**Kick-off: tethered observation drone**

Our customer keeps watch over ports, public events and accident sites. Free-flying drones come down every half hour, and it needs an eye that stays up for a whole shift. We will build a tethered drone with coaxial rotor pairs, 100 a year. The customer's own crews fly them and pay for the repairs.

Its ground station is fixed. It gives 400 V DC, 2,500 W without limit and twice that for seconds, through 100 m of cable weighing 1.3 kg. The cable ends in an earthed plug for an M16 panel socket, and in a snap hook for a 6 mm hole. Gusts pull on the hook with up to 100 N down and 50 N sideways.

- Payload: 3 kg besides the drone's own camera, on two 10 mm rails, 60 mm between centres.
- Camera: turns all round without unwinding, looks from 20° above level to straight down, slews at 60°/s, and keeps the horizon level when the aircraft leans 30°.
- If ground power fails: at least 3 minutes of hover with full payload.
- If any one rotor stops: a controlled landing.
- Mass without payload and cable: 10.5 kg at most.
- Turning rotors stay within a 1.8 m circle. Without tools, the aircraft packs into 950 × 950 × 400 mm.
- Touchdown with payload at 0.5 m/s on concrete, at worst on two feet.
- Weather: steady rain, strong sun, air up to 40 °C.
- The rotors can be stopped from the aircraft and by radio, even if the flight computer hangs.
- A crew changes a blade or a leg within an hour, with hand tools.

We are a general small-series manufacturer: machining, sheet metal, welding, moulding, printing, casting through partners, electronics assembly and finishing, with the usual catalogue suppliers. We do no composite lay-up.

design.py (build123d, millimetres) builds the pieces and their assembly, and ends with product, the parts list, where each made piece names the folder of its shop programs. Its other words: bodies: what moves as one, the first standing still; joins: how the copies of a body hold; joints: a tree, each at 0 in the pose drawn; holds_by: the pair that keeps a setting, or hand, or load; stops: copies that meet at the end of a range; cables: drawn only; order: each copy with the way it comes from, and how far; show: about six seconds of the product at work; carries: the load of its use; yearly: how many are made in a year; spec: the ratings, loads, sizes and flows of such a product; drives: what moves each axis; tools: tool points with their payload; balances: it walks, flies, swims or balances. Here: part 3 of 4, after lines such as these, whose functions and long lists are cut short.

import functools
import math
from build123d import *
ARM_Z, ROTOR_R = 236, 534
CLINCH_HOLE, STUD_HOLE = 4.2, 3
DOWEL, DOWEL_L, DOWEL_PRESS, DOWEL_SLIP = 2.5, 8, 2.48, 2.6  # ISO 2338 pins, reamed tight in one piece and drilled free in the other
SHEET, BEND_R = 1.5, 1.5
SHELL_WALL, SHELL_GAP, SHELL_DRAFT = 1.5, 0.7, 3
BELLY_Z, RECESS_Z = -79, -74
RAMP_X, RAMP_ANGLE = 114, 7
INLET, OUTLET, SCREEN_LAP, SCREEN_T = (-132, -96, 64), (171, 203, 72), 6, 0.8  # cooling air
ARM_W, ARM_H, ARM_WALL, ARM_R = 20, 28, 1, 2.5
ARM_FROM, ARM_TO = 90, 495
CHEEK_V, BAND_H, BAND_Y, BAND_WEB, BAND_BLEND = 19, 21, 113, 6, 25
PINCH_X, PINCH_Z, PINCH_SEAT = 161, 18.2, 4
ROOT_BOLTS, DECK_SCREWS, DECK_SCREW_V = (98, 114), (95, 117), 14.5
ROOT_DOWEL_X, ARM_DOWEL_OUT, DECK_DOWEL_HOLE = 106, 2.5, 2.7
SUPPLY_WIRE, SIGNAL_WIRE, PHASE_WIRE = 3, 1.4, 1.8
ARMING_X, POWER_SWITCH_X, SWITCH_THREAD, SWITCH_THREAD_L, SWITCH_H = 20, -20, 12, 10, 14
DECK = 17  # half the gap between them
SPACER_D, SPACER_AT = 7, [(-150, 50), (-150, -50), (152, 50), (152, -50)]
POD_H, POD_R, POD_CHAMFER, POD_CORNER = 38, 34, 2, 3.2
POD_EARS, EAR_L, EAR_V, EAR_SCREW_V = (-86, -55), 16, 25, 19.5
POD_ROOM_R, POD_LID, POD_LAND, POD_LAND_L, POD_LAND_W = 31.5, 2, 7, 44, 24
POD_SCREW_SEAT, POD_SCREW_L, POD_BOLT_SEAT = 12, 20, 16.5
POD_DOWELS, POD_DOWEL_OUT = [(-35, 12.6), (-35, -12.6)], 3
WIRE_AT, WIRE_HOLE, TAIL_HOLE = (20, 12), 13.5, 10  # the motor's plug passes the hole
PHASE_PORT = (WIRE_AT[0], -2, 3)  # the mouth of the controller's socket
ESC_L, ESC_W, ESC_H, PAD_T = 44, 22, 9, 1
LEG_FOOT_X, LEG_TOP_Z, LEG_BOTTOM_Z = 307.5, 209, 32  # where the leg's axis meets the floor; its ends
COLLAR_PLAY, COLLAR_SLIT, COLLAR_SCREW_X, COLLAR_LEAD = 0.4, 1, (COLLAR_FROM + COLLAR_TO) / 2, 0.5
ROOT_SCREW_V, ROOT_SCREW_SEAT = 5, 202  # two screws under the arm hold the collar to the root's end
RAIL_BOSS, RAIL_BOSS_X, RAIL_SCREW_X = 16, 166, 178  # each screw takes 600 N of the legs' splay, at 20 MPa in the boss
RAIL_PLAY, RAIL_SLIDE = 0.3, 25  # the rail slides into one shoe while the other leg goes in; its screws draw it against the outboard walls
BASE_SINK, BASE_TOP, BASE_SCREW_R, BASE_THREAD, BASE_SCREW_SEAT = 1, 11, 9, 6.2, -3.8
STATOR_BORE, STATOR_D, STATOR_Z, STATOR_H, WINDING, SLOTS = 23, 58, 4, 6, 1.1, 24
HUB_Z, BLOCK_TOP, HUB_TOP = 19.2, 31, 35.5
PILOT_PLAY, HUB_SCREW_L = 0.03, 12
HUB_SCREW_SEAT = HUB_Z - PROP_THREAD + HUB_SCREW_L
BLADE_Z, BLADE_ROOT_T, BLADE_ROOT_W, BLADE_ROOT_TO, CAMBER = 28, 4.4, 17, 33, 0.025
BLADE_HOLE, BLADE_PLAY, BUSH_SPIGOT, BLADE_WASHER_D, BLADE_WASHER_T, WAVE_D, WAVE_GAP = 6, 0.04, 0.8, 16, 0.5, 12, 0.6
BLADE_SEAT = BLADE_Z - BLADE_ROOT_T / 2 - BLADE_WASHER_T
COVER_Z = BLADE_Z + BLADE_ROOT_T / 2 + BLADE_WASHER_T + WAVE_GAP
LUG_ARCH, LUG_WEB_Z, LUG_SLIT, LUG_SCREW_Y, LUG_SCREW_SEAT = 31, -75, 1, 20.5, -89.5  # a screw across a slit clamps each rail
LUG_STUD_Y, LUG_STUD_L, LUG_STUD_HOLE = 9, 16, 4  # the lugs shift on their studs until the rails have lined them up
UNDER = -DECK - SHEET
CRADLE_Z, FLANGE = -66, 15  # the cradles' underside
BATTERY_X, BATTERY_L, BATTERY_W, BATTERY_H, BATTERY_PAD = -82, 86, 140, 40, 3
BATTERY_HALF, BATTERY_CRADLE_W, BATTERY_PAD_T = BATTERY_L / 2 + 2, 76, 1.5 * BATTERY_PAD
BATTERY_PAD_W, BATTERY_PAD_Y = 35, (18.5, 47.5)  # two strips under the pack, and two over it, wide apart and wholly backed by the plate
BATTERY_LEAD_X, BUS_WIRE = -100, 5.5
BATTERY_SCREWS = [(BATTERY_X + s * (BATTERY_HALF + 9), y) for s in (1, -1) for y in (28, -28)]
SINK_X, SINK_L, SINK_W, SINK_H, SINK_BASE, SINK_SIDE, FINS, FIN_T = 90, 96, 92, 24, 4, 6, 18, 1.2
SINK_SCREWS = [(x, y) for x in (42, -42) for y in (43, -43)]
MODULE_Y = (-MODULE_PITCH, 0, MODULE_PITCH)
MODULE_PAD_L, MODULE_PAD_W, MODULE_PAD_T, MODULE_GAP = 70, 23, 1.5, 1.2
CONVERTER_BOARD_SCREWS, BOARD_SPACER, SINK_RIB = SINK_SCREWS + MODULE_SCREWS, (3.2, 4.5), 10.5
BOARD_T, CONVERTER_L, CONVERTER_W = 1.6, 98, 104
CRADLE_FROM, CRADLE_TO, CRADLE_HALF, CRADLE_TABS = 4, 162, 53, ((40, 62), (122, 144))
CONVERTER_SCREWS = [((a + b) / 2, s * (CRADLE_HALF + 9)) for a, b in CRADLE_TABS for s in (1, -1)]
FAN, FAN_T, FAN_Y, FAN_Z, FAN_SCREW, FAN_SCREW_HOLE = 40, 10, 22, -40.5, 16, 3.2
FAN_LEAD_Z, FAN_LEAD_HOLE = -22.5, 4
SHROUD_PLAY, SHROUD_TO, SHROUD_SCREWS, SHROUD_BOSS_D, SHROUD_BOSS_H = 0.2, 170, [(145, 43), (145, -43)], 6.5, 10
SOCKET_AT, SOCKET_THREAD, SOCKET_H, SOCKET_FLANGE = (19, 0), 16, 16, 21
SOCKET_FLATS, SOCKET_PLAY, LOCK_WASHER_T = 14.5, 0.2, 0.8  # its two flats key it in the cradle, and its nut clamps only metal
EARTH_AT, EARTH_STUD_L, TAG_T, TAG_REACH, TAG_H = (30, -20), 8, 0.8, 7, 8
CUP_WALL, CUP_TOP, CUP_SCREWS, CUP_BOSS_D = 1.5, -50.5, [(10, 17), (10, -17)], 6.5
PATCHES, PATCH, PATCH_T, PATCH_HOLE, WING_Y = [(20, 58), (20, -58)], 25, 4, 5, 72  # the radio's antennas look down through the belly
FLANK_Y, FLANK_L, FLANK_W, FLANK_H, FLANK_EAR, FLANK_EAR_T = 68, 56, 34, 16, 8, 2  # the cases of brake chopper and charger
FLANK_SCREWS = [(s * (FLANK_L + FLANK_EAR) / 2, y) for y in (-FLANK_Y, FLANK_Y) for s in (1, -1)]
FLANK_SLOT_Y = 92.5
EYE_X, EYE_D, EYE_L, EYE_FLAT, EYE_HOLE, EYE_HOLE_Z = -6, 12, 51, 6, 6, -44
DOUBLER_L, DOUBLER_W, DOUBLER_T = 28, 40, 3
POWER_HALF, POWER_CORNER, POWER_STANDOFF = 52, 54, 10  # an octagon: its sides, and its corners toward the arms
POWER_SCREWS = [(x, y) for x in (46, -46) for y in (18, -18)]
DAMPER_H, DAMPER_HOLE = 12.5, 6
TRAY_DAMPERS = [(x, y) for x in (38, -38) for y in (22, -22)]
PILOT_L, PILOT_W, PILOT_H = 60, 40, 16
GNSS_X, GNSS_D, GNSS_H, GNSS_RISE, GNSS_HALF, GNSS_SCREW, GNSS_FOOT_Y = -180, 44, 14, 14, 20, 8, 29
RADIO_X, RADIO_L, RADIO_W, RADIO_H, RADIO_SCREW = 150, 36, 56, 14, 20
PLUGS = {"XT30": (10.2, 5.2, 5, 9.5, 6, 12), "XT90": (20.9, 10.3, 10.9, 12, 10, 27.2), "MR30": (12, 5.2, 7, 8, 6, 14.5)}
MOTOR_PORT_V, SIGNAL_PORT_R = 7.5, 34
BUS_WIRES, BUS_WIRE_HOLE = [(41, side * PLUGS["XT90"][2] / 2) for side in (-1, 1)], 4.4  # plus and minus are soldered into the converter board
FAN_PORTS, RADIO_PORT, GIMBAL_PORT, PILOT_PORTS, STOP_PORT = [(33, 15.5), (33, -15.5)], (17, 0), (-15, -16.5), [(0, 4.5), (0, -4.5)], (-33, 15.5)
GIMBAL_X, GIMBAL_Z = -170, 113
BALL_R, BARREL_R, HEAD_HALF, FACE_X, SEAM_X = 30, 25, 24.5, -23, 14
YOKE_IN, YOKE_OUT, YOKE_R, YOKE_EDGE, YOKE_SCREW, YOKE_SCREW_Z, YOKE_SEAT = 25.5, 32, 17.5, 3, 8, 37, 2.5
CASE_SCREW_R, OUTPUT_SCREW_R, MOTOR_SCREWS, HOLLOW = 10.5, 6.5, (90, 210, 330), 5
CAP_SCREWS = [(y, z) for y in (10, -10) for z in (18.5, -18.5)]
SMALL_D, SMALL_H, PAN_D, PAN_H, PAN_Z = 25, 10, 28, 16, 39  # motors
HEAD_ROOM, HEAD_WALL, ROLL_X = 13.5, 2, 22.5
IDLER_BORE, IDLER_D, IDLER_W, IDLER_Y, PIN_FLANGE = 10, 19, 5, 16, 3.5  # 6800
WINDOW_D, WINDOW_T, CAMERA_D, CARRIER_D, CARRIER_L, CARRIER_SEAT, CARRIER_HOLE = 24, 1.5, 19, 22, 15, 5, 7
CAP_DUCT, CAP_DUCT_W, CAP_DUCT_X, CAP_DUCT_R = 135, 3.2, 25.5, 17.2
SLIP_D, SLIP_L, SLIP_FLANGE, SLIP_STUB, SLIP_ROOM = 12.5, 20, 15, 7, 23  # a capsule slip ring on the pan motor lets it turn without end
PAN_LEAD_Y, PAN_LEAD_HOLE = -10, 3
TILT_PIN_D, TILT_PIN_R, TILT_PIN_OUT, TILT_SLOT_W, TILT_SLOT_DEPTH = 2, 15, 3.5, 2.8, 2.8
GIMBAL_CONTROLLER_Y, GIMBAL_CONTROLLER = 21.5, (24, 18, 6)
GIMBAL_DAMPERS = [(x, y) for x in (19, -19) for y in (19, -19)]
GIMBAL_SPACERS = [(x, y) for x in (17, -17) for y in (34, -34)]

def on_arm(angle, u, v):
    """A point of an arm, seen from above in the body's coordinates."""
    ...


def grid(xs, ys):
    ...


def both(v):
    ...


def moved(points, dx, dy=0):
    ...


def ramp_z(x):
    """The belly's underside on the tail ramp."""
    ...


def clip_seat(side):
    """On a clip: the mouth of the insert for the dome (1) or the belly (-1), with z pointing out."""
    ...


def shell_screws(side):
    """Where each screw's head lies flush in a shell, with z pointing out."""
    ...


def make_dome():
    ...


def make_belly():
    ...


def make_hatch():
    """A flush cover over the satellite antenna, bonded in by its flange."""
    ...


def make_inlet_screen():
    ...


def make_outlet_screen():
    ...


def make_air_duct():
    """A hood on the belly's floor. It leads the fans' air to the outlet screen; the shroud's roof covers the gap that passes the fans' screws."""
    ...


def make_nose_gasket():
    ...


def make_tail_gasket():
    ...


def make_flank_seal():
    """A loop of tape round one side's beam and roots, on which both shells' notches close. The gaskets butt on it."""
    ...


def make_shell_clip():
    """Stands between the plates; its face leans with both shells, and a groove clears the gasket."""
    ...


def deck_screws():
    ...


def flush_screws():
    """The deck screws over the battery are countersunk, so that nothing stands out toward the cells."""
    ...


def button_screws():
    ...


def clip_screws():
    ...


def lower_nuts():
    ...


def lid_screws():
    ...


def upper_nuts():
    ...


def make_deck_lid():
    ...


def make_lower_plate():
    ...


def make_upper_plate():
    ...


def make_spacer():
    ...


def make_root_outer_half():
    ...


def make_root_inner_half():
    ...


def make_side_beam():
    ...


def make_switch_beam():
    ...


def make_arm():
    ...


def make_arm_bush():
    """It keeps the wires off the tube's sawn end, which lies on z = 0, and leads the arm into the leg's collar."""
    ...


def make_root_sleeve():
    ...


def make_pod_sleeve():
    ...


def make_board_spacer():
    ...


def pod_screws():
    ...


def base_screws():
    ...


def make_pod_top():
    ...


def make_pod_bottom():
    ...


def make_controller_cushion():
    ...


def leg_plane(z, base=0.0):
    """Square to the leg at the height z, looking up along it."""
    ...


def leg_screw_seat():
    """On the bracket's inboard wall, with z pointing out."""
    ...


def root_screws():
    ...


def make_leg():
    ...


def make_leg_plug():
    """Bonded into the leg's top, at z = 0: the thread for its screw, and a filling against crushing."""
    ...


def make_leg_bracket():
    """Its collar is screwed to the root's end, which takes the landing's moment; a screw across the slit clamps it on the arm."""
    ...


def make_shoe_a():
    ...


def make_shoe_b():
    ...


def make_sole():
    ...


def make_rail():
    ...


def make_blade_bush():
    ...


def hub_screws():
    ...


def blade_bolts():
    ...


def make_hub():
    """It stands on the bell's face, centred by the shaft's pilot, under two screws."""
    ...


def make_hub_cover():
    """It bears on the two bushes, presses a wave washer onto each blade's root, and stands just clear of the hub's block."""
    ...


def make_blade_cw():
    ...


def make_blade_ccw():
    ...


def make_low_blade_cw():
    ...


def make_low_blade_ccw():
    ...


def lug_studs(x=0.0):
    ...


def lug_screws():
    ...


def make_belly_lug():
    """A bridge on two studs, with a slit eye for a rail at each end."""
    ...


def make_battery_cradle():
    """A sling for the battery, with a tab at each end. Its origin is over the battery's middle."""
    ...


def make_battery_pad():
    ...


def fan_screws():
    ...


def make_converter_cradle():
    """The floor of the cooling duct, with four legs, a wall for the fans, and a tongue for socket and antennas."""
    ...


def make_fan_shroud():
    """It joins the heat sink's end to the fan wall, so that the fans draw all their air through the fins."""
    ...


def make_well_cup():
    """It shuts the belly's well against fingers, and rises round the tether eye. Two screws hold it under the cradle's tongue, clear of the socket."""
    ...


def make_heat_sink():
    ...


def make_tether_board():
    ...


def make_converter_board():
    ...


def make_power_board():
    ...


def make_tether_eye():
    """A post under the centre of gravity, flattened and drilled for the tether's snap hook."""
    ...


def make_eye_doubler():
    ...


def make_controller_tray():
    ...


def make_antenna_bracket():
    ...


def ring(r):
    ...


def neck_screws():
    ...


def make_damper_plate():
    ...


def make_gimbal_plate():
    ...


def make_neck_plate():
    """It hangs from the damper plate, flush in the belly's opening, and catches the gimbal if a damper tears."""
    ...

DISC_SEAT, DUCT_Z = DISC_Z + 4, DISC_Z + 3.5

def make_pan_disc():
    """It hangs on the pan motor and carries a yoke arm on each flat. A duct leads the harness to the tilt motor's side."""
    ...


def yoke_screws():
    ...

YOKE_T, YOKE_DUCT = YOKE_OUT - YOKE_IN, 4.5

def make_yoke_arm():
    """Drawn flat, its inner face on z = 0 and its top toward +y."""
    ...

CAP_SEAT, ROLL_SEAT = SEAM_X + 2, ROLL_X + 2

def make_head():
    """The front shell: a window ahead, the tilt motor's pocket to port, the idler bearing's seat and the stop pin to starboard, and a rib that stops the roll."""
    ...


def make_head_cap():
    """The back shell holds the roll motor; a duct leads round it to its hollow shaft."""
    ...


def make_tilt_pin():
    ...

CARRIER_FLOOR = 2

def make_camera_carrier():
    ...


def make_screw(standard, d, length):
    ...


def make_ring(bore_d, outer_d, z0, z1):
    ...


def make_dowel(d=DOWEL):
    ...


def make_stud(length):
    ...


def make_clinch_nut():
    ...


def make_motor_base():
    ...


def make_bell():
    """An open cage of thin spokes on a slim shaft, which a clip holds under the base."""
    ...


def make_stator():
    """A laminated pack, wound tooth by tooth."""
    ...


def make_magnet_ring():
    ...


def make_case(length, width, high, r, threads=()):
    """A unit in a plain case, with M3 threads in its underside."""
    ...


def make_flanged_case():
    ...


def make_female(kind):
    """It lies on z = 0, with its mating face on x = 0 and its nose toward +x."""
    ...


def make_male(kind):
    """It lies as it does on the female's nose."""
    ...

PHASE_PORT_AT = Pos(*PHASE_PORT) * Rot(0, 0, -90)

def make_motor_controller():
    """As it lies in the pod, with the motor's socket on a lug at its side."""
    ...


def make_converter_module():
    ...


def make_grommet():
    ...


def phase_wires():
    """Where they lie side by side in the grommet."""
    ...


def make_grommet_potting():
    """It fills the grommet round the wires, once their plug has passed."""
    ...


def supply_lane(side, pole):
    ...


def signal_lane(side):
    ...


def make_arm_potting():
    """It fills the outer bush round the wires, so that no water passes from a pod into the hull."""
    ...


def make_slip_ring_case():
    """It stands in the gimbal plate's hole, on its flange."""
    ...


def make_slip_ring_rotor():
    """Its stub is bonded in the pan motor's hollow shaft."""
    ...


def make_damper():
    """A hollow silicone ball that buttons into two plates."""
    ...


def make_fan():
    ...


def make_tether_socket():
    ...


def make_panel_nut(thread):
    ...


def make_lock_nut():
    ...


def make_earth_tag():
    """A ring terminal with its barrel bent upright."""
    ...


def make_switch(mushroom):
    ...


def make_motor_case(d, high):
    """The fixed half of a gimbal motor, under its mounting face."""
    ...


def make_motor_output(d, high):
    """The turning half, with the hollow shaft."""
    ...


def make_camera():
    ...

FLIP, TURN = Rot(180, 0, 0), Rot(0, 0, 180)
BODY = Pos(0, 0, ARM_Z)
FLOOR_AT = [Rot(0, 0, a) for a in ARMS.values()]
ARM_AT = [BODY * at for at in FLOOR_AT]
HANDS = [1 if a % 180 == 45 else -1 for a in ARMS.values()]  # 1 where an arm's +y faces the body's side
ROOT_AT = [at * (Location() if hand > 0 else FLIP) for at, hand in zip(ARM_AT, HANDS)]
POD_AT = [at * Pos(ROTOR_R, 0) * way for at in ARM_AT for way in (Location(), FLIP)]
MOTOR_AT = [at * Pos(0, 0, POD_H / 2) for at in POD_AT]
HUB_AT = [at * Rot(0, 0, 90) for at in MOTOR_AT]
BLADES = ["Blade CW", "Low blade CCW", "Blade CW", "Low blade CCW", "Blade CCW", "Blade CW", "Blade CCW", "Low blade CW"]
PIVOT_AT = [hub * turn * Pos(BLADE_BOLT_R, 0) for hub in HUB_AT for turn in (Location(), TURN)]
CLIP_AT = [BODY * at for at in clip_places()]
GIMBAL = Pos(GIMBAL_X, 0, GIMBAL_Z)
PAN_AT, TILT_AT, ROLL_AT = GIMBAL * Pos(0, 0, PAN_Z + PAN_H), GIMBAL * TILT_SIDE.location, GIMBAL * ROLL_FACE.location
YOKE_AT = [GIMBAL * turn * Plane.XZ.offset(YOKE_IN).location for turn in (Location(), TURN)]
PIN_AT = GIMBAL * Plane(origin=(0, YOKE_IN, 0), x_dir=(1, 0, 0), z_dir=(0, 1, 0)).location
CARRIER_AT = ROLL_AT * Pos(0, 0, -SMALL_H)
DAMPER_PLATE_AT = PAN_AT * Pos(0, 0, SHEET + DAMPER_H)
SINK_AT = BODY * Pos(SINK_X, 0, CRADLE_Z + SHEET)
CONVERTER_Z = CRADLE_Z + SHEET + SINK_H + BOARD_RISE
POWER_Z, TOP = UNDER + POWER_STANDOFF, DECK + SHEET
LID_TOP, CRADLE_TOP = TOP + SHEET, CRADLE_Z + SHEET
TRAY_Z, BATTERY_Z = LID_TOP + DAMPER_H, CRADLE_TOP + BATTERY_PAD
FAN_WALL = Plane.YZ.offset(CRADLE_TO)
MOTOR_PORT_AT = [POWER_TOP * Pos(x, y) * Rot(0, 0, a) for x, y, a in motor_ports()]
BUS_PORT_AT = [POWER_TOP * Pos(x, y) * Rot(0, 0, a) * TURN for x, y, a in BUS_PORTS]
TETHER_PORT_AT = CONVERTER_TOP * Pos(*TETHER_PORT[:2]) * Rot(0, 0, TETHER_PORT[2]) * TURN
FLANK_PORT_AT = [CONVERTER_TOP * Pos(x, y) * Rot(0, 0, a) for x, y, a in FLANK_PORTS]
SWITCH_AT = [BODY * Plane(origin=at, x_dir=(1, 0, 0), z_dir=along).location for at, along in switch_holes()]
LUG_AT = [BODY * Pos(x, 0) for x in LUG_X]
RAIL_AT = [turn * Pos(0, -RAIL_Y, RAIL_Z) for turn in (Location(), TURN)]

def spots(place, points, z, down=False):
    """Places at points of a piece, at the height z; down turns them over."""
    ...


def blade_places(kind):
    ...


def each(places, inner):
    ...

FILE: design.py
HERE, CENTRE = Location(), [(0, 0)]
ACROSS = Rot(-90, 0, 0)  # turns z toward +y

# Screws: standard, diameter, length, places
SCREWS = {
    "Motor screw": ("ISO4762", 3, 8, each(MOTOR_AT, spots(HERE, base_screws(), BASE_SCREW_SEAT, True))),
    "Hub screw": ("ISO4762", 3, HUB_SCREW_L, each(HUB_AT, spots(HERE, hub_screws(), HUB_SCREW_SEAT))),
    "Blade bolt": ("ISO10642", 4, 16, each(HUB_AT, spots(HERE, blade_bolts(), HUB_TOP))),
    "Pod screw": ("ISO4762", 3, POD_SCREW_L, each(POD_AT[::2], spots(HERE, pod_screws(), POD_SCREW_SEAT))),
    "Pod bolt": ("ISO7380", 4, 35, each(POD_AT[::2], spots(HERE, grid(POD_EARS, [0]), POD_BOLT_SEAT))),
    "Root bolt": ("ISO4762", 4, 45, each(ROOT_AT, [Pos(x, -CHEEK_V, 0) * ACROSS * FLIP for x in ROOT_BOLTS])),
    "Pinch screw": ("ISO4762", 2.5, 12, each(ROOT_AT, [Pos(PINCH_X, PINCH_SEAT, z) * ACROSS for z in both(PINCH_Z)])),
    "Collar screw": ("ISO4762", 2.5, 10, each(ARM_AT, [Pos(COLLAR_SCREW_X, PINCH_SEAT, PINCH_Z) * ACROSS])),
    "Root screw": ("ISO4762", 3, 25, each(ARM_AT, spots(Plane.YZ.location, root_screws(), ROOT_SCREW_SEAT))),
    "Leg screw": ("ISO7380", 5, 12, each(ARM_AT, [leg_screw_seat().location])),
    "Rail screw": ("ISO7380", 4, 16, each(RAIL_AT, [Pos(x, -RAIL_BOSS / 2, 0) * ACROSS * FLIP for x in both(RAIL_SCREW_X)])),
    "Lower deck screw": ("ISO7380", 3, 8, spots(BODY, button_screws() + SPACER_AT, UNDER, True)),
    "Flush deck screw": ("ISO14581", 3, 8, spots(BODY, flush_screws(), UNDER, True)),
    "Upper deck screw": ("ISO7380", 3, 8, spots(BODY, deck_screws() + SPACER_AT, TOP)),
    "Lower clip screw": ("TAPPING", 2.9, 9.5, spots(BODY, clip_screws(), UNDER, True)),
    "Upper clip screw": ("TAPPING", 2.9, 9.5, spots(BODY, clip_screws(), TOP)),
    "Shell screw": ("ISO14581", 3, 8, [BODY * at for side in (-1, 1) for at in shell_screws(side)]),
    "Lid screw": ("ISO7380", 3, 6, spots(BODY, lid_screws(), LID_TOP)),
    "Cradle screw": ("ISO7380", 3, 6, spots(BODY, BATTERY_SCREWS + CONVERTER_SCREWS, UNDER - SHEET, True)),
    "Flank screw": ("ISO7380", 3, 6, spots(BODY, FLANK_SCREWS, UNDER - FLANK_EAR_T, True)),
    "Lug screw": ("ISO4762", 3, 12, each(LUG_AT, spots(HERE, lug_screws(), LUG_SCREW_SEAT, True))),
    "Shroud screw": ("TAPPING", 2.9, 9.5, spots(BODY, SHROUD_SCREWS, CRADLE_Z, True)),

    "Cup screw": ("TAPPING", 2.9, 6.5, spots(BODY, CUP_SCREWS, CRADLE_TOP)),
    "Sink screw": ("ISO7380", 3, 8, spots(SINK_AT, SINK_SCREWS, -SHEET, True)),
    "Converter screw": ("ISO7380", 3, 16, spots(BODY, moved(CONVERTER_BOARD_SCREWS, SINK_X), CONVERTER_Z + BOARD_T)),
    "Board screw": ("ISO7380", 3, 6, spots(BODY, POWER_SCREWS, POWER_Z + BOARD_T)),
    "Fan screw": ("TAPPING", 3.9, 13, spots(BODY * FAN_WALL.location, fan_screws(), 0)),
    "Eye screw": ("ISO7380", 5, 16, spots(BODY, [(EYE_X, 0)], DOUBLER_T - DECK)),
    "Radio screw": ("ISO7380", 3, 6, spots(BODY, grid([RADIO_X], both(RADIO_SCREW)), DECK, True)),
    "Antenna screw": ("ISO7380", 3, 6, spots(BODY, grid([GNSS_X], both(GNSS_SCREW)), TOP + GNSS_RISE - SHEET, True)),
    "Bracket screw": ("ISO7380", 3, 6, spots(BODY, grid([GNSS_X], both(GNSS_FOOT_Y)), TOP + SHEET)),
    "Mount screw": ("ISO7380", 3, 8, spots(DAMPER_PLATE_AT, GIMBAL_SPACERS, 0, True) + spots(BODY, moved(GIMBAL_SPACERS, GIMBAL_X), -DECK)),
    "Neck screw": ("TAPPING", 2.9, 9.5, spots(DAMPER_PLATE_AT, neck_screws(), SHEET)),
    "Case screw": ("ISO4762", 2, 6, spots(PAN_AT, ring(CASE_SCREW_R), SHEET) + spots(ROLL_AT, ring(CASE_SCREW_R), ROLL_SEAT - ROLL_X)),
    "Output screw": ("ISO4762", 2, 6, spots(GIMBAL, ring(OUTPUT_SCREW_R), DISC_SEAT, True) + spots(TILT_AT, ring(OUTPUT_SCREW_R), -SMALL_H - HEAD_WALL, True)
                     + spots(CARRIER_AT, ring(OUTPUT_SCREW_R), -CARRIER_FLOOR, True)),
    "Tilt screw": ("ISO4762", 2, 8, each(YOKE_AT, spots(HERE, yoke_screws()[:3], YOKE_T - YOKE_SEAT))),
    "Yoke screw": ("TAPPING", 2.2, 9.5, each(YOKE_AT, spots(HERE, yoke_screws()[3:], YOKE_T - YOKE_SEAT))),
    "Cap screw": ("TAPPING", 2.2, 6.5, spots(ROLL_AT, CAP_SCREWS, CAP_SEAT - ROLL_X)),
}


def placed(piece, places):
    return [at * piece for at in places]


def screws(name):
    *size, places = SCREWS[name]
    return placed(make_screw(*size), places)


# ---------------------------------------------------------------- cables

RED, BLACK_WIRE, SIGNAL, ORANGE, GREEN = "red rubber", "black rubber", "white plastic", "orange rubber", "green rubber"
LEAST_BEND = 3.3  # diameters
PORT_Z = POWER_Z + BOARD_T + 4  # the top of a small upright socket
OVERHEAD = 9  # where leads cross the power board


def lead(d, finish, place, corners, bodies=()):
    """A cable in straight runs, each corner rounded to its least bend. It lies on the airframe, but for the last corners, whose bodies are named."""
    points = [(place * Pos(*corner)).position for corner in corners]
    on = ["airframe"] * (len(points) - len(bodies)) + list(bodies)
    runs = [(b - a).normalized() for a, b in zip(points, points[1:])]
    through, r = [(on[0], points[0], runs[0])], LEAST_BEND * d
    for body, corner, before, after in zip(on[1:], points[1:], runs, runs[1:]):
        half = math.radians(before.get_angle(after)) / 2
        reach = r * math.tan(half)
        middle = corner + (after - before).normalized() * r * (1 / math.cos(half) - 1) if half > 0.01 else corner
        through += [(body, corner - before * reach, before), (body, middle, (before + after).normalized()), (body, corner + after * reach, after)]
    through.append((on[-1], points[-1], runs[-1]))
    spaced = [a for a, b in zip(through, through[1:]) if (a[1] - b[1]).length > d / 2 or a is through[0]] + through[-1:]
    return {"d": d, "finish": finish, "through": [[body, [round(v, 2) for v in at], [round(v, 4) for v in along]] for body, at, along in spaced]}


def pole(place, kind, male, side):
    """Where a wire leaves a plug, in the body's coordinates."""
    _, high, pitch, body, _, length = PLUGS[kind]
    return tuple((BODY.inverse() * place * Pos(length if male else -body, side * pitch / 2, high / 2)).position)


def power_cables():
    cables = []
    for (side, colour), (wire, _) in zip(((1, RED), (-1, BLACK_WIRE)), BUS_WIRES):
        _, y, z = plug = pole(TETHER_PORT_AT, "MR30", False, side)
        cables.append(lead(2, ORANGE, BODY, [(SOCKET_AT[0], y, CRADLE_Z + SOCKET_H), (SOCKET_AT[0], y, z), plug]))
        _, y, z = plug = pole(BUS_PORT_AT[0], "XT90", False, side)
        cables.append(lead(BUS_WIRE, colour, BODY, [(SINK_X + wire, y, CONVERTER_Z + BOARD_T), (SINK_X + wire, y, z), plug]))
        _, y, z = plug = pole(BUS_PORT_AT[1], "XT90", False, side)
        paired = (BATTERY_LEAD_X, side * (BUS_WIRE + 0.1) / 2)
        cables.append(lead(BUS_WIRE, colour, BODY, [(*paired, BATTERY_Z + BATTERY_H), (*paired, z), (BATTERY_X + 10, y, z), plug]))
        for port, flank, d in zip(FLANK_PORT_AT, (-1, 1), (3, 2)):
            x, _, z = plug = pole(port, "XT30", True, side)
            y = flank * (FLANK_Y + 8.5) - side * PLUGS["XT30"][2] / 2
            cables.append(lead(d, colour, BODY, [plug, (x, y, z), (FLANK_L / 2, y, z)]))
    pin, tag, over = (SOCKET_AT[0] + 3.5, SOCKET_AT[1]), (EARTH_AT[0], EARTH_AT[1] - TAG_REACH), -42
    charger, back = (-FLANK_L / 2 + 4, FLANK_Y - FLANK_W / 2), BATTERY_X + BATTERY_L / 2
    beside, level = BATTERY_CRADLE_W / 2 + 4, UNDER - FLANK_H / 2
    return [*cables, lead(2, GREEN, BODY, [(*pin, CRADLE_Z + SOCKET_H), (*pin, over), (*tag, over), (*tag, CRADLE_TOP + TAG_H)]),
            lead(2.5, RED, BODY, [(*charger, level), (charger[0], beside, level), (back, beside, level)])]


def switch_cables():
    """The stop loop runs from the power board to the power switch, and on to the arming switch; the power switch's other pole goes to the battery."""
    end, high, under = BAND_Y - SWITCH_H, OVERHEAD + 3, UNDER - FLANK_H - 8
    leave = lambda x: [(x, end, 2), (x, end - 10, 2)]
    loop = [*leave(POWER_SWITCH_X - 2), (POWER_SWITCH_X - 2, end - 30, high), (*STOP_PORT, high), (*STOP_PORT, PORT_Z)]
    on = [(end, -2), (FLANK_SLOT_Y - 1, -2), (FLANK_SLOT_Y - 1, under), (BATTERY_W / 2 - 10, under)]
    return [lead(2, RED, BODY, loop), lead(2, RED, BODY, leave(POWER_SWITCH_X + 2) + leave(ARMING_X)[::-1]),
            lead(2, RED, BODY, [*((POWER_SWITCH_X, *at) for at in on), (BATTERY_X + BATTERY_L / 2, *on[-1])])]


def rotor_cables():
    cables, controller = [], ROTOR_R - ESC_W / 2
    *_, high, pitch, _, _, length = PLUGS["XT30"]
    plug, level = POWER_CORNER - 1 + length, POWER_Z + BOARD_T + high / 2
    for arm, side in grid(ARM_AT, (1, -1)):
        for k, colour in ((1, RED), (-1, BLACK_WIRE)):
            v, lane = side * MOTOR_PORT_V + k * pitch / 2, supply_lane(side, k)
            cables.append(lead(SUPPLY_WIRE, colour, arm, [(plug, v, level), (plug + 6 + k, v, level), (ARM_FROM - 2 + k, *lane), (controller, *lane)]))
        v, lane = -side * 1.25, signal_lane(side)
        cables.append(lead(SIGNAL_WIRE, SIGNAL, arm, [(SIGNAL_PORT_R, v, PORT_Z), (SIGNAL_PORT_R, v, 4), (plug, v, 4), (ARM_FROM - 10, v, lane[1]), (ARM_FROM + 2, *lane), (controller, *lane)]))
    (x, mouth, low), (_, high, _, body, *_) = PHASE_PORT, PLUGS["MR30"]
    for pod, wire in grid(POD_AT, [x + aside for aside in phase_wires()]):
        z = low + high / 2
        cables.append(lead(PHASE_WIRE, BLACK_WIRE, pod, [(wire, mouth + body, z), (wire, WIRE_AT[1], z), (wire, WIRE_AT[1], POD_H / 2 + STATOR_Z - WINDING)]))
    return cables


def avionics_cables():
    pilot, radio, fan = TRAY_Z + SHEET + PILOT_H / 2, (RADIO_X - RADIO_L / 2, TOP + RADIO_H / 2), (CRADLE_TO - SHEET - FAN_T, FAN_LEAD_Z)
    rise = lambda x, y: [(x, y, PORT_Z), (x, y, OVERHEAD)]
    data = (BATTERY_LEAD_X, 12)
    coax = lambda x, y, s: [(x, y, CRADLE_Z), (x, y, -45), (SINK_X, y, -45), (SINK_X, y, -24), (SINK_X, 36 * s, -24), (SINK_X, 36 * s, radio[1]), (115, 22 * s, radio[1]),
                            (radio[0], 22 * s, radio[1])]
    gimbal = (GIMBAL_X, GIMBAL_CONTROLLER_Y - 4)
    return [*(lead(3, SIGNAL, BODY, [(x, y, PORT_Z), (x, y, 5), (x + 4, y, 15), (x, y, 25), (x, y, TRAY_Z + SHEET)]) for x, y in PILOT_PORTS),
            *(lead(2, RED, BODY, [*rise(x, y), (70, y, OVERHEAD), (105, y, fan[1]), (fan[0], y, fan[1])]) for x, y in FAN_PORTS),
            lead(3, BLACK_WIRE, BODY, [*rise(*RADIO_PORT), (80, 0, OVERHEAD), (110, 0, radio[1]), (radio[0], 0, radio[1])]),
            lead(3, SIGNAL, BODY, [(PILOT_L / 2, -12, pilot), (60, -12, pilot), (100, -12, radio[1]), (radio[0], -12, radio[1])]),
            lead(3, SIGNAL, BODY, [(-PILOT_L / 2, 0, pilot), (-55, 0, pilot), (-95, 0, TOP + 8), (-135, 0, pilot), (GNSS_X + GNSS_D / 2, 0, pilot)]),
            lead(2.5, SIGNAL, BODY, [(*data, BATTERY_Z + BATTERY_H), (*data, pilot), (-PILOT_L / 2, data[1], pilot)]),
            *(lead(1.8, BLACK_WIRE, BODY, coax(x, y, math.copysign(1, y))) for x, y in PATCHES),
            lead(3, BLACK_WIRE, BODY, [*rise(*GIMBAL_PORT), (-120, GIMBAL_PORT[1], OVERHEAD), (*gimbal, OVERHEAD), (*gimbal, UNDER - 2 * DECK + GIMBAL_CONTROLLER[2])])]


def gimbal_cables():
    """Leads to pan motor, tilt motor, roll motor and camera. The last three end on each side of the slip ring, and two of them twist in the tilt motor's hollow shaft."""
    d, top = 1.1, PAN_Z + PAN_H
    lid, arm, inside = top + 2 * SHEET + DAMPER_H + GIMBAL_CONTROLLER[2], 0.8 - YOKE_IN - YOKE_DUCT, 1.2 - HEAD_ROOM
    over = lambda x, to, high, z: [(x, GIMBAL_CONTROLLER_Y, lid), (x, GIMBAL_CONTROLLER_Y, lid + high), (*to, lid + high), (*to, z)]
    down = lambda x, z: [(x, 0, top - SLIP_STUB), (x, 0, DUCT_Z), (x, arm, DUCT_Z), (x, arm, z)]
    duct = lambda x, r, aside: (x, *on_arm(CAP_DUCT, r, aside))
    roll, camera = duct(ROLL_X - 2.5, CAP_DUCT_R - 0.9, -0.7), duct(CAP_DUCT_X - 0.9, SMALL_D / 2 + 1.3, 0.7)
    yoke, head = ["yoke"] * 4, ["head"] * 4
    return [lead(d, BLACK_WIRE, GIMBAL, over(3.2, (0, PAN_LEAD_Y), 10, top)),
            *(lead(d, colour, GIMBAL, over(x, (x, 0), 7, top + SLIP_L)) for x, colour in ((-1.15, BLACK_WIRE), (0, BLACK_WIRE), (1.15, SIGNAL))),
            lead(d, BLACK_WIRE, GIMBAL, [*down(-1.15, 5), (-1.15, -YOKE_IN, 5)], yoke + ["yoke"]),
            lead(d, BLACK_WIRE, GIMBAL, [*down(0, 0), (0, inside, 0), (0, *roll[1:]), roll, duct(roll[0], SMALL_D / 2, -0.7)], yoke + head),
            lead(d, SIGNAL, GIMBAL, [*down(1.15, 0), (1.15, inside, 0), (1.15, inside, 8), (10, *camera[1:]), camera, (camera[0], 0, 0), (ROLL_X - SMALL_H - CARRIER_SEAT, 0, 0)],
                 yoke + head + ["head", "camera"])]


if __name__ == "__main__":
    assembly = Compound(children=[
        BODY * Pos(0, 0, UNDER) * make_lower_plate(),  # Lower plate-1
        BODY * Pos(0, 0, DECK) * make_upper_plate(),  # Upper plate-1
        BODY * Pos(0, 0, TOP) * make_deck_lid(),  # Deck lid-1
        BODY * make_dome(),  # Dome-1
        BODY * make_belly(),  # Belly-1
        BODY * make_hatch(),  # Hatch-1
        BODY * make_nose_gasket(),  # Nose gasket-1
        BODY * make_tail_gasket(),  # Tail gasket-1
        *placed(make_flank_seal(), [BODY * FLIP, BODY]),  # Flank seal
        BODY * Pos(sum(INLET[:2]) / 2, 0, BELLY_Z + SHELL_WALL + 0.05) * make_inlet_screen(),  # Inlet screen-1
        BODY * Pos(sum(OUTLET[:2]) / 2, 0, ramp_z(sum(OUTLET[:2]) / 2) + SHELL_WALL + 0.05) * Rot(0, -RAMP_ANGLE, 0) * make_outlet_screen(),  # Outlet screen-1
        BODY * make_air_duct(),  # Air duct-1
        *placed(make_shell_clip(), CLIP_AT),  # Shell clip
        *placed(make_ring(3, 4, -6, 0), each(CLIP_AT, [clip_seat(side).offset(-0.4).location for side in (-1, 1)])),  # Insert
        *placed(make_spacer(), spots(BODY, SPACER_AT, -DECK) + spots(DAMPER_PLATE_AT, GIMBAL_SPACERS, SHEET)),  # Spacer
        *placed(make_clinch_nut(), spots(BODY, lower_nuts(), -DECK) + spots(BODY, upper_nuts(), DECK, True)),  # Clinch nut
        *placed(make_ring(3, CLINCH_HOLE, 0, POWER_STANDOFF), spots(BODY, POWER_SCREWS, UNDER)),  # Standoff
        *placed(make_root_outer_half(), ROOT_AT),  # Root outer half
        *placed(make_root_inner_half(), each(ROOT_AT, [FLIP])),  # Root inner half
        *placed(make_dowel(), each(ROOT_AT, [Pos(ROOT_DOWEL_X, ARM_W / 2 - ARM_DOWEL_OUT) * ACROSS])),  # Arm dowel
        *placed(make_dowel(), [at * Pos(ROOT_DOWEL_X, hand * v, UNDER) for at, hand in zip(ARM_AT, HANDS) for v in both(DECK_SCREW_V)]),  # Deck dowel
        BODY * TURN * make_side_beam(),  # Side beam-1
        BODY * make_switch_beam(),  # Switch beam-1
        *placed(make_arm(), ARM_AT),  # Arm
        *placed(make_arm_bush(), each(ARM_AT, [Plane.YZ.offset(ARM_FROM).location * FLIP, Plane.YZ.offset(ARM_TO).location])),  # Arm bush
        *placed(make_arm_potting(), each(ARM_AT, [Plane.YZ.offset(ARM_TO).location])),  # Arm potting
        *placed(make_root_sleeve(), each(ARM_AT, [Pos(x, 0) * ACROSS for x in ROOT_BOLTS])),  # Root sleeve
        *placed(make_pod_sleeve(), each(POD_AT[::2], [Pos(x, 0) for x in POD_EARS])),  # Pod sleeve
        *placed(make_pod_top(), POD_AT[::2]),  # Pod top
        *placed(make_pod_bottom(), POD_AT[1::2]),  # Pod bottom
        *placed(make_dowel(), each(POD_AT[1::2], spots(HERE, POD_DOWELS, -POD_DOWEL_OUT))),  # Pod dowel
        *placed(make_grommet(), each(MOTOR_AT, [Pos(*WIRE_AT)])),  # Grommet
        *placed(make_grommet_potting(), each(MOTOR_AT, [Pos(*WIRE_AT)])),  # Grommet potting
        *placed(make_case(ESC_W, ESC_L, PAD_T, 1), each(MOTOR_AT, [Pos(0, 0, -POD_LAND - PAD_T)])),  # Controller pad
        *placed(make_motor_controller(), POD_AT),  # Motor controller
        *placed(make_female("MR30"), each(POD_AT, [PHASE_PORT_AT])),  # Phase plug
        *placed(make_controller_cushion(), POD_AT[::2]),  # Controller cushion
        *placed(make_motor_base(), MOTOR_AT),  # Motor base
        *placed(make_stator(), MOTOR_AT),  # Stator
        *placed(make_bell(), HUB_AT),  # Bell
        *placed(make_magnet_ring(), HUB_AT),  # Magnet ring
        *placed(make_hub(), HUB_AT),  # Hub
        *placed(make_blade_bush(), each(PIVOT_AT, [Pos(0, 0, BLADE_SEAT - BUSH_SPIGOT)])),  # Blade bush
        *placed(make_ring(BLADE_HOLE + 0.1, BLADE_WASHER_D, 0, BLADE_WASHER_T), each(PIVOT_AT, [Pos(0, 0, z) for z in (BLADE_SEAT, BLADE_Z + BLADE_ROOT_T / 2)])),  # Blade washer
        *placed(make_ring(BLADE_HOLE + 0.3, WAVE_D, 0, WAVE_GAP), each(PIVOT_AT, [Pos(0, 0, COVER_Z - WAVE_GAP)])),  # Wave washer
        *placed(make_hub_cover(), HUB_AT),  # Hub cover
        *placed(make_blade_cw(), blade_places("Blade CW")),  # Blade CW
        *placed(make_blade_ccw(), blade_places("Blade CCW")),  # Blade CCW
        *placed(make_low_blade_cw(), blade_places("Low blade CW")),  # Low blade CW
        *placed(make_low_blade_ccw(), blade_places("Low blade CCW")),  # Low blade CCW
        *placed(make_leg_bracket(), ARM_AT),  # Leg bracket
        *placed(make_leg(), each(FLOOR_AT, [leg_plane(LEG_BOTTOM_Z).location])),  # Leg
        *placed(make_leg_plug(), each(FLOOR_AT, [leg_plane(LEG_TOP_Z).location])),  # Leg plug
        *placed(make_shoe_a(), FLOOR_AT[::2]),  # Shoe A
        *placed(make_shoe_b(), FLOOR_AT[1::2]),  # Shoe B
        *placed(make_sole(), FLOOR_AT),  # Sole
        *placed(make_rail(), RAIL_AT),  # Rail
        *placed(make_belly_lug(), LUG_AT),  # Belly lug
        *placed(make_stud(LUG_STUD_L), each(LUG_AT, spots(HERE, lug_studs(), CRADLE_TOP, True))),  # Lug stud
        *placed(make_lock_nut(), each(LUG_AT, spots(HERE, lug_studs(), LUG_WEB_Z, True))),  # Lug nut
        BODY * Pos(BATTERY_X, 0) * make_battery_cradle(),  # Battery cradle-1
        *placed(make_battery_pad(), [BODY * Pos(BATTERY_X, y, z) for aside, z in zip(BATTERY_PAD_Y, (CRADLE_TOP, UNDER - BATTERY_PAD_T)) for y in both(aside)]),  # Battery pad
        BODY * Pos(BATTERY_X, 0, BATTERY_Z) * make_case(BATTERY_L, BATTERY_W, BATTERY_H, 4),  # Battery-1
        BODY * make_converter_cradle(),  # Converter cradle-1
        SINK_AT * make_heat_sink(),  # Heat sink-1
        *placed(make_case(MODULE_PAD_L, MODULE_PAD_W, MODULE_PAD_T, 1), spots(SINK_AT, grid([0], MODULE_Y), SINK_H)),  # Module pad
        *placed(make_converter_module(), spots(SINK_AT, grid([0], MODULE_Y), SINK_H + MODULE_GAP)),  # Converter module
        *placed(make_board_spacer(), spots(SINK_AT, CONVERTER_BOARD_SCREWS, SINK_H)),  # Board spacer
        BODY * Pos(SINK_X, 0, CONVERTER_Z) * make_tether_board(),  # Tether board-1
        BODY * Pos(SINK_X, 0, CONVERTER_Z) * make_converter_board(),  # Converter board-1
        TETHER_PORT_AT * make_male("MR30"),  # Tether inlet-1
        TETHER_PORT_AT * make_female("MR30"),  # Tether lead plug-1
        *placed(make_female("XT30"), FLANK_PORT_AT),  # Flank outlet
        *placed(make_male("XT30"), FLANK_PORT_AT),  # Flank plug
        BODY * Pos(0, -FLANK_Y, UNDER) * FLIP * make_flanged_case(),  # Brake chopper-1
        BODY * Pos(0, FLANK_Y, UNDER) * FLIP * make_flanged_case(),  # Charger-1
        *placed(make_case(PATCH, PATCH, PATCH_T, 2), spots(BODY, PATCHES, CRADLE_Z, True)),  # Radio antenna
        BODY * make_fan_shroud(),  # Fan shroud-1
        *placed(make_fan(), spots(BODY * FAN_WALL.location, grid(both(FAN_Y), [FAN_Z]), -SHEET - FAN_T)),  # Fan
        BODY * make_well_cup(),  # Well cup-1
        BODY * Pos(*SOCKET_AT, CRADLE_Z) * make_tether_socket(),  # Tether socket-1
        BODY * Pos(*SOCKET_AT, CRADLE_TOP) * make_ring(SOCKET_THREAD + 0.2, SOCKET_FLANGE, 0, LOCK_WASHER_T),  # Socket washer-1
        BODY * Pos(*SOCKET_AT, CRADLE_TOP + LOCK_WASHER_T) * make_panel_nut(SOCKET_THREAD),  # Socket nut-1
        SWITCH_AT[0] * make_switch(True),  # Arming switch-1
        SWITCH_AT[1] * make_switch(False),  # Power switch-1
        *placed(make_panel_nut(SWITCH_THREAD), each(SWITCH_AT, [Pos(0, 0, BAND_WEB)])),  # Switch nut
        BODY * Pos(*EARTH_AT, CRADLE_Z) * make_stud(EARTH_STUD_L),  # Earth stud-1
        BODY * Pos(*EARTH_AT, CRADLE_TOP) * make_earth_tag(),  # Earth tag-1
        BODY * Pos(*EARTH_AT, CRADLE_TOP + TAG_T) * make_lock_nut(),  # Earth nut-1
        *placed(make_eye_doubler(), [BODY * Pos(EYE_X, 0, z) for z in (UNDER - DOUBLER_T, -DECK)]),  # Eye doubler
        BODY * Pos(EYE_X, 0, UNDER - DOUBLER_T) * Rot(0, 0, 90) * make_tether_eye(),  # Tether eye-1
        BODY * Pos(0, 0, POWER_Z) * make_power_board(),  # Power board-1
        *placed(make_male("XT90"), BUS_PORT_AT),  # Bus inlet
        *placed(make_female("XT90"), BUS_PORT_AT),  # Bus inlet plug
        *placed(make_female("XT30"), MOTOR_PORT_AT),  # Drive outlet
        *placed(make_male("XT30"), MOTOR_PORT_AT),  # Drive plug
        *placed(make_damper(), spots(BODY, TRAY_DAMPERS, LID_TOP) + spots(PAN_AT, GIMBAL_DAMPERS, SHEET)),  # Damper
        BODY * Pos(0, 0, TRAY_Z) * make_controller_tray(),  # Controller tray-1
        BODY * Pos(0, 0, TRAY_Z + SHEET) * make_case(PILOT_L, PILOT_W, PILOT_H, 3),  # Flight controller-1
        BODY * Pos(GNSS_X, 0, TOP) * make_antenna_bracket(),  # Antenna bracket-1
        BODY * Pos(GNSS_X, 0, TOP + GNSS_RISE) * make_case(GNSS_D, GNSS_D, GNSS_H, GNSS_D / 2, grid([0], both(GNSS_SCREW))),  # Satellite antenna-1
        BODY * Pos(RADIO_X, 0, TOP) * make_case(RADIO_L, RADIO_W, RADIO_H, 3, grid([0], both(RADIO_SCREW))),  # Radio-1
        DAMPER_PLATE_AT * make_damper_plate(),  # Damper plate-1
        DAMPER_PLATE_AT * Pos(0, GIMBAL_CONTROLLER_Y, SHEET) * make_case(*GIMBAL_CONTROLLER, 2),  # Gimbal controller-1
        BODY * Pos(GIMBAL_X, 0, BELLY_Z) * make_neck_plate(),  # Neck plate-1
        PAN_AT * make_gimbal_plate(),  # Gimbal plate-1
        PAN_AT * make_slip_ring_case(),  # Slip ring case-1
        PAN_AT * make_slip_ring_rotor(),  # Slip ring rotor-1
        PAN_AT * make_motor_case(PAN_D, PAN_H),  # Pan motor case-1
        PAN_AT * make_motor_output(PAN_D, PAN_H),  # Pan motor output-1
        GIMBAL * make_pan_disc(),  # Pan disc-1
        *placed(make_yoke_arm(), YOKE_AT),  # Yoke arm
        *placed(make_motor_case(SMALL_D, SMALL_H), [TILT_AT, ROLL_AT]),  # Head motor case
        *placed(make_motor_output(SMALL_D, SMALL_H), [TILT_AT, ROLL_AT]),  # Head motor output
        PIN_AT * make_tilt_pin(),  # Tilt pin-1
        PIN_AT * Pos(0, 0, IDLER_Y - YOKE_IN) * make_ring(IDLER_BORE, 12.9, 0, IDLER_W),  # Idler inner ring-1
        PIN_AT * Pos(0, 0, IDLER_Y - YOKE_IN) * make_ring(13.4, IDLER_D, 0, IDLER_W),  # Idler outer ring-1
        GIMBAL * make_head(),  # Head-1
        GIMBAL * Pos(-TILT_PIN_R, HEAD_HALF + TILT_PIN_OUT - DOWEL_L) * ACROSS * make_dowel(TILT_PIN_D),  # Tilt stop pin-1
        GIMBAL * make_head_cap(),  # Head cap-1

        GIMBAL * Plane.YZ.offset(FACE_X).location * make_case(WINDOW_D, WINDOW_D, WINDOW_T, WINDOW_D / 2),  # Window-1
        CARRIER_AT * make_camera_carrier(),  # Camera carrier-1
        CARRIER_AT * Pos(0, 0, -CARRIER_SEAT) * make_camera(),  # Camera-1
        *screws("Motor screw"),  # Motor screw
        *screws("Hub screw"),  # Hub screw
        *screws("Blade bolt"),  # Blade bolt
        *screws("Pod screw"),  # Pod screw
        *screws("Pod bolt"),  # Pod bolt
        *screws("Root bolt"),  # Root bolt
        *screws("Pinch screw"),  # Pinch screw
        *screws("Collar screw"),  # Collar screw
        *screws("Root screw"),  # Root screw
        *screws("Leg screw"),  # Leg screw
        *screws("Rail screw"),  # Rail screw
        *screws("Lower deck screw"),  # Lower deck screw
        *screws("Flush deck screw"),  # Flush deck screw
        *screws("Upper deck screw"),  # Upper deck screw
        *screws("Lower clip screw"),  # Lower clip screw
        *screws("Upper clip screw"),  # Upper clip screw
        *screws("Shell screw"),  # Shell screw
        *screws("Lid screw"),  # Lid screw
        *screws("Cradle screw"),  # Cradle screw
        *screws("Flank screw"),  # Flank screw
        *screws("Lug screw"),  # Lug screw
        *screws("Shroud screw"),  # Shroud screw
        *screws("Cup screw"),  # Cup screw
        *screws("Sink screw"),  # Sink screw
        *screws("Converter screw"),  # Converter screw
        *screws("Board screw"),  # Board screw
        *screws("Fan screw"),  # Fan screw
        *screws("Eye screw"),  # Eye screw
        *screws("Radio screw"),  # Radio screw
        *screws("Antenna screw"),  # Antenna screw
        *screws("Bracket screw"),  # Bracket screw
        *screws("Mount screw"),  # Mount screw
        *screws("Neck screw"),  # Neck screw
        *screws("Case screw"),  # Case screw
        *screws("Output screw"),  # Output screw
        *screws("Tilt screw"),  # Tilt screw
        *screws("Yoke screw"),  # Yoke screw
        *screws("Cap screw"),  # Cap screw
    ])


def copies(name, count, group=0):
    """The names of one group of so many copies."""
    return [f"{name}-{group * count + k + 1}" for k in range(count)]


def numbered(name, *numbers):
    return [f"{name}-{n}" for n in numbers]


def way(place, x=0, y=0, z=0):
    """A direction of a piece, in the product's frame."""
    return [round(v, 5) for v in (place * Pos(x, y, z)).position - place.position]


def put(names, direction=None, travel=40):
    return {"put": [names] if isinstance(names, str) else names, **({"from": direction, "travel": travel} if direction else {})}


def plug_in(names, place, kind):
    """Down through the lid's opening, out over the socket, and back into it."""
    _, high, _, body, nose, _ = PLUGS[kind]
    return {"put": names, "path": [way(place, x=nose + 2), way(place, z=high + 2), way(place, x=-nose - body - 6), way(place, z=40)]}


def pour(name):
    return {"put": [name], "in_place": "poured"}


def group(name, *steps):
    return {"group": name, "steps": list(steps)}


ABOVE, BELOW, AHEAD, ASTERN, PORT, STARBOARD = [0, 0, 1], [0, 0, -1], [-1, 0, 0], [1, 0, 0], [0, -1, 0], [0, 1, 0]
MOTOR_PARTS = ["Motor base", "Stator", "Bell", "Magnet ring"]
SHOES = ["Shoe A-1", "Shoe B-1", "Shoe A-2", "Shoe B-2"]
PODS = [f"Pod {'bottom' if k % 2 else 'top'}-{k // 2 + 1}" for k in range(8)]


def blades(k):
    return copies(BLADES[k], 2, BLADES[:k].count(BLADES[k]))


def rotor_copies(k):
    counts = {"Bell": 1, "Magnet ring": 1, "Hub": 1, "Hub cover": 1, "Hub screw": 2, "Blade bush": 2, "Blade washer": 4, "Wave washer": 2, "Blade bolt": 2}
    return [c for name, count in counts.items() for c in copies(name, count, k)]


BLADE_COPIES = [c for k in range(8) for c in blades(k)]


def rotor_joins(k):
    n = k + 1
    return [[f"Grommet-{n}", PODS[k], "snap"], [f"Controller pad-{n}", PODS[k], "glue"], [f"Motor controller-{n}", f"Controller pad-{n}", "glue"],
            [f"Grommet potting-{n}", f"Grommet-{n}", "glue"], [f"Phase plug-{n}", f"Motor controller-{n}", "press"]]


def arm_joins(j):
    n = j + 1
    return [*([c, f"Arm-{n}", "glue"] for c in copies("Root sleeve", 2, j) + copies("Pod sleeve", 2, j) + copies("Arm bush", 2, j)),
            [f"Arm potting-{n}", f"Arm bush-{2 * n}", "glue"], [f"Controller cushion-{n}", f"Motor controller-{2 * n}", "glue"], *([c, f"Pod bottom-{n}", "press"] for c in copies("Pod dowel", 2, j)),
            [f"Arm dowel-{n}", f"Root outer half-{n}", "press"], [f"Deck dowel-{2 * n - 1}", f"Root outer half-{n}", "press"], [f"Deck dowel-{2 * n}", f"Root inner half-{n}", "press"],
            [f"Leg plug-{n}", f"Leg-{n}", "glue"], [f"Leg-{n}", SHOES[j], "glue"], [f"Sole-{n}", SHOES[j], "glue"],
            [f"Leg bracket-{n}", f"Arm-{n}", "clamp"]]


def motor_steps(k):
    """A motor is screwed to its pod half, takes its hub, and is plugged into its controller."""
    n, out, back = k + 1, way(MOTOR_AT[k], z=1), way(MOTOR_AT[k], z=-1)
    lower_half = [put(f"Controller cushion-{n // 2}", back), put(copies("Pod dowel", 2, k // 2), back)]
    return [group(f"pod half {n}", put(PODS[k]), put(f"Grommet-{n}", out), put([f"{part}-{n}" for part in MOTOR_PARTS], out), put(copies("Motor screw", 4, k), back),
                  put(f"Hub-{n}", out), put(copies("Hub screw", 2, k), out),
                  put(f"Controller pad-{n}", back), put(f"Motor controller-{n}", back),
                  {"put": [f"Phase plug-{n}"], "path": [way(POD_AT[k], y=7), way(POD_AT[k], z=-30)]}, pour(f"Grommet potting-{n}"), *(lower_half if k % 2 else []))]


def arm_steps(j):
    """The root's halves close on the arm from the sides, and the finished arm is set down on its dowels."""
    n, outward, inward, outer, inner = j + 1, way(ARM_AT[j], x=1), way(ARM_AT[j], x=-1), way(ROOT_AT[j], y=1), way(ROOT_AT[j], y=-1)
    return [*motor_steps(2 * j), *motor_steps(2 * j + 1),
            group(f"outer half {n}", put(f"Root outer half-{n}"), put(f"Arm dowel-{n}", inner), put(f"Deck dowel-{2 * n - 1}", BELOW)),
            group(f"inner half {n}", put(f"Root inner half-{n}"), put(f"Deck dowel-{2 * n}", BELOW)),
            group(f"arm {n}", put(f"Arm-{n}"), put(copies("Root sleeve", 2, j), outer), put(copies("Pod sleeve", 2, j), ABOVE),
                  put(f"Arm bush-{2 * n - 1}", inward), put(f"Arm bush-{2 * n}", outward), put(f"Leg bracket-{n}", inward, 150),
                  put(f"@outer half {n}", outer), put(f"@inner half {n}", inner), put(copies("Pinch screw", 2, j), outer, 25),
                  put(copies("Root screw", 2, j), outward, 30), put(f"Collar screw-{n}", way(ARM_AT[j], y=1), 25), pour(f"Arm potting-{n}"),
                  put(f"@pod half {2 * n}", BELOW), put(f"@pod half {2 * n - 1}", ABOVE), put(copies("Pod bolt", 2, j), ABOVE, 60), put(copies("Pod screw", 7, j), ABOVE)),
            put(f"@arm {n}", ABOVE, 80)]


def gear_steps(side, front, rear):
    """The front leg takes the rail, which is pushed deep into its shoe while the rear leg goes in, then centred and screwed to both."""
    def leg(j, **more):
        up, down = (way(FLOOR_AT[j] * leg_plane(0).location, z=z) for z in (1, -1))
        return [group(f"leg {j + 1}", put(f"Leg-{j + 1}"), put(f"Leg plug-{j + 1}", up), put(SHOES[j], down), put(f"Sole-{j + 1}", BELOW)),
                {**put(f"@leg {j + 1}", down), **more}, put(f"Leg screw-{j + 1}", way(ARM_AT[j] * leg_screw_seat().location, z=1), 20)]
    rail = f"Rail-{side + 1}"
    return [*leg(front), put(rail, ASTERN), *leg(rear, aside={rail: [-RAIL_SLIDE, 0, 0]}), put(copies("Rail screw", 2, side), way(RAIL_AT[side], y=-1), 25)]


def clip_steps(k):
    seats = [way(CLIP_AT[k] * clip_seat(side).location, z=1) for side in (-1, 1)]
    return [group(f"clip {k + 1}", put(f"Shell clip-{k + 1}"), *(put(c, out, 15) for c, out in zip(copies("Insert", 2, k), seats))), put(f"@clip {k + 1}", ABOVE)]


def shell_screw_steps(side):
    return [put(c, way(at, z=1), 20) for c, at in zip(copies("Shell screw", len(CLIP_AT), int(side > 0)), shell_screws(side))]


DECK_COUNT, BUTTON_COUNT, LOWER_NUTS = len(deck_screws()), len(button_screws()), copies("Clinch nut", len(lower_nuts()))
UPPER_NUTS = copies("Clinch nut", len(LOWER_NUTS) + len(upper_nuts()))[len(LOWER_NUTS):]
# The controllers' leads are drawn through their arm and potted before its pod closes
FRAME_STEPS = [
    put("Lower plate-1"), put(LOWER_NUTS, ABOVE), put(copies("Standoff", 4), BELOW), *(step for j in range(4) for step in arm_steps(j)),
    group("switches", put("Switch beam-1"), put(["Arming switch-1", "Power switch-1"], STARBOARD), put(copies("Switch nut", 2), PORT, 20)),
    put("Side beam-1", PORT, 60), put("@switches", STARBOARD, 60), *(put(copies("Root bolt", 2, j), way(ROOT_AT[j], y=-1), 50) for j in range(4)),
    put(copies("Lower deck screw", BUTTON_COUNT) + copies("Flush deck screw", DECK_COUNT - BUTTON_COUNT), BELOW), *gear_steps(0, 0, 1), *gear_steps(1, 3, 2),
    put(copies("Spacer", 4), ABOVE), put(numbered("Lower deck screw", *range(BUTTON_COUNT + 1, BUTTON_COUNT + 5)), BELOW),
    *(step for k in range(len(CLIP_AT)) for step in clip_steps(k)), put(copies("Lower clip screw", len(CLIP_AT)), BELOW),
    put("Eye doubler-1", BELOW), put("Eye doubler-2", ABOVE), put("Tether eye-1", BELOW), put("Eye screw-1", ABOVE)]


def lug_steps(k):
    return [put(copies("Lug stud", 2, k), ABOVE), put(f"Belly lug-{k + 1}", BELOW), put(copies("Lug nut", 2, k), BELOW), put(copies("Lug screw", 2, k), BELOW)]


POWER_STEPS = [
    put(["Brake chopper-1", "Charger-1"], BELOW), put(copies("Flank screw", 4), BELOW),
    group("converter board", put("Converter board-1"), put(copies("Converter module", 3), BELOW), put("Tether board-1", ABOVE),
          put(["Tether inlet-1", *copies("Flank outlet", 2)], ABOVE)),
    group("converter", put("Converter cradle-1"), put("Earth stud-1", BELOW), *lug_steps(1), put("Well cup-1", BELOW), put(copies("Cup screw", 2), ABOVE),
          put("Tether socket-1", BELOW), put("Socket washer-1", ABOVE), put("Socket nut-1", ABOVE),
          put("Earth tag-1", ABOVE), put("Earth nut-1", ABOVE), put(copies("Radio antenna", 2), BELOW),
          put(copies("Fan", 2), ABOVE, 60), put(copies("Fan screw", 4), ASTERN), put("Heat sink-1", ABOVE, 60), put(copies("Sink screw", 4), BELOW),
          put("Fan shroud-1", ABOVE, 60), put(copies("Shroud screw", 2), BELOW),
          put(copies("Module pad", 3), ABOVE), put(copies("Board spacer", 8), ABOVE), put("@converter board", ABOVE), put(copies("Converter screw", 8), ABOVE),
          put("Tether lead plug-1", AHEAD, 10)),
    put("@converter", BELOW, 80), put(copies("Cradle screw", 4, 1), BELOW, 60), put("Flank plug-1", PORT, 10), put("Flank plug-2", STARBOARD, 10)]
AVIONICS_STEPS = [
    group("gimbal mount", put("Gimbal plate-1"), put(["Pan motor case-1", "Pan motor output-1"], BELOW), put(copies("Case screw", 3), ABOVE), put(["Slip ring case-1", "Slip ring rotor-1"], ABOVE),
          put(copies("Damper", 4, 1), ABOVE), put("Damper plate-1", ABOVE), put("Gimbal controller-1", ABOVE), put(copies("Spacer", 4, 1), ABOVE), put(copies("Mount screw", 4), BELOW),
          put("Neck plate-1", BELOW), put(copies("Neck screw", 2), ABOVE)),
    put("@gimbal mount", BELOW, 80), put(copies("Mount screw", 4, 1), ABOVE),
    group("antenna", put("Antenna bracket-1"), put("Satellite antenna-1", ABOVE), put(copies("Antenna screw", 2), BELOW)),
    group("upper deck", put("Upper plate-1"), put(UPPER_NUTS, BELOW), put("Radio-1", ABOVE), put(copies("Radio screw", 2), BELOW), put("@antenna", ABOVE),
          put(copies("Bracket screw", 2), ABOVE)),
    put("@upper deck", ABOVE, 60), put(copies("Upper deck screw", DECK_COUNT + 4), ABOVE), put(copies("Upper clip screw", len(CLIP_AT)), ABOVE),
    group("power board", put("Power board-1"), put(copies("Bus inlet", 2) + copies("Drive outlet", 8), ABOVE)), put("@power board", ABOVE), put(copies("Board screw", 4), ABOVE),
    plug_in(["Bus inlet plug-1"], BODY, "XT90"), *(plug_in(copies("Drive plug", 2, j), at, "XT30") for j, at in enumerate(ARM_AT)),
    group("lid", put("Deck lid-1"), put(copies("Damper", 4), ABOVE), put("Controller tray-1", ABOVE), put("Flight controller-1", ABOVE)),
    put("@lid", ABOVE), put(copies("Lid screw", 8), ABOVE)]
GIMBAL_STEPS = [
    put("Pan disc-1", BELOW), put(copies("Output screw", 3), BELOW),
    group("roll", put("Head cap-1"), put(["Head motor case-2", "Head motor output-2"], AHEAD), put(copies("Case screw", 3, 1), ASTERN), put("Camera carrier-1", AHEAD),
          put(copies("Output screw", 3, 2), AHEAD), put("Camera-1", AHEAD)),
    group("head", put("Head-1"), put("Window-1", AHEAD), put(["Head motor case-1", "Head motor output-1"], PORT), put(copies("Output screw", 3, 1), STARBOARD, 8),
          put(["Idler outer ring-1", "Idler inner ring-1"], STARBOARD), put("Tilt pin-1", STARBOARD), put("Tilt stop pin-1", STARBOARD), put("@roll", ASTERN, 60), put(copies("Cap screw", 4), ASTERN),
          put("Yoke arm-1", PORT), put(copies("Tilt screw", 3), PORT), put("Yoke arm-2", STARBOARD), put(copies("Tilt screw", 3, 1), STARBOARD)),
    put("@head", BELOW), put(copies("Yoke screw", 2), PORT, 20), put(copies("Yoke screw", 2, 1), STARBOARD, 20)]
# The pack comes with its plug on, which goes up through the lower plate's window ahead of it. It is changed with the belly off, by the cradle's four screws.
BATTERY_STEPS = [
    {"put": ["Bus inlet plug-2"], "path": [[-24, 0, 0], [0, 0, -70]]},
    group("battery", put("Battery cradle-1"), *lug_steps(0), put(copies("Battery pad", 2), ABOVE, 60), put("Battery-1", ABOVE, 60), put(copies("Battery pad", 2, 1), ABOVE)),
    {"put": ["@battery"], "path": [[0, 0, -55], [5, 0, 0], [0, 0, -60]]}, put(copies("Cradle screw", 4), BELOW, 60)]
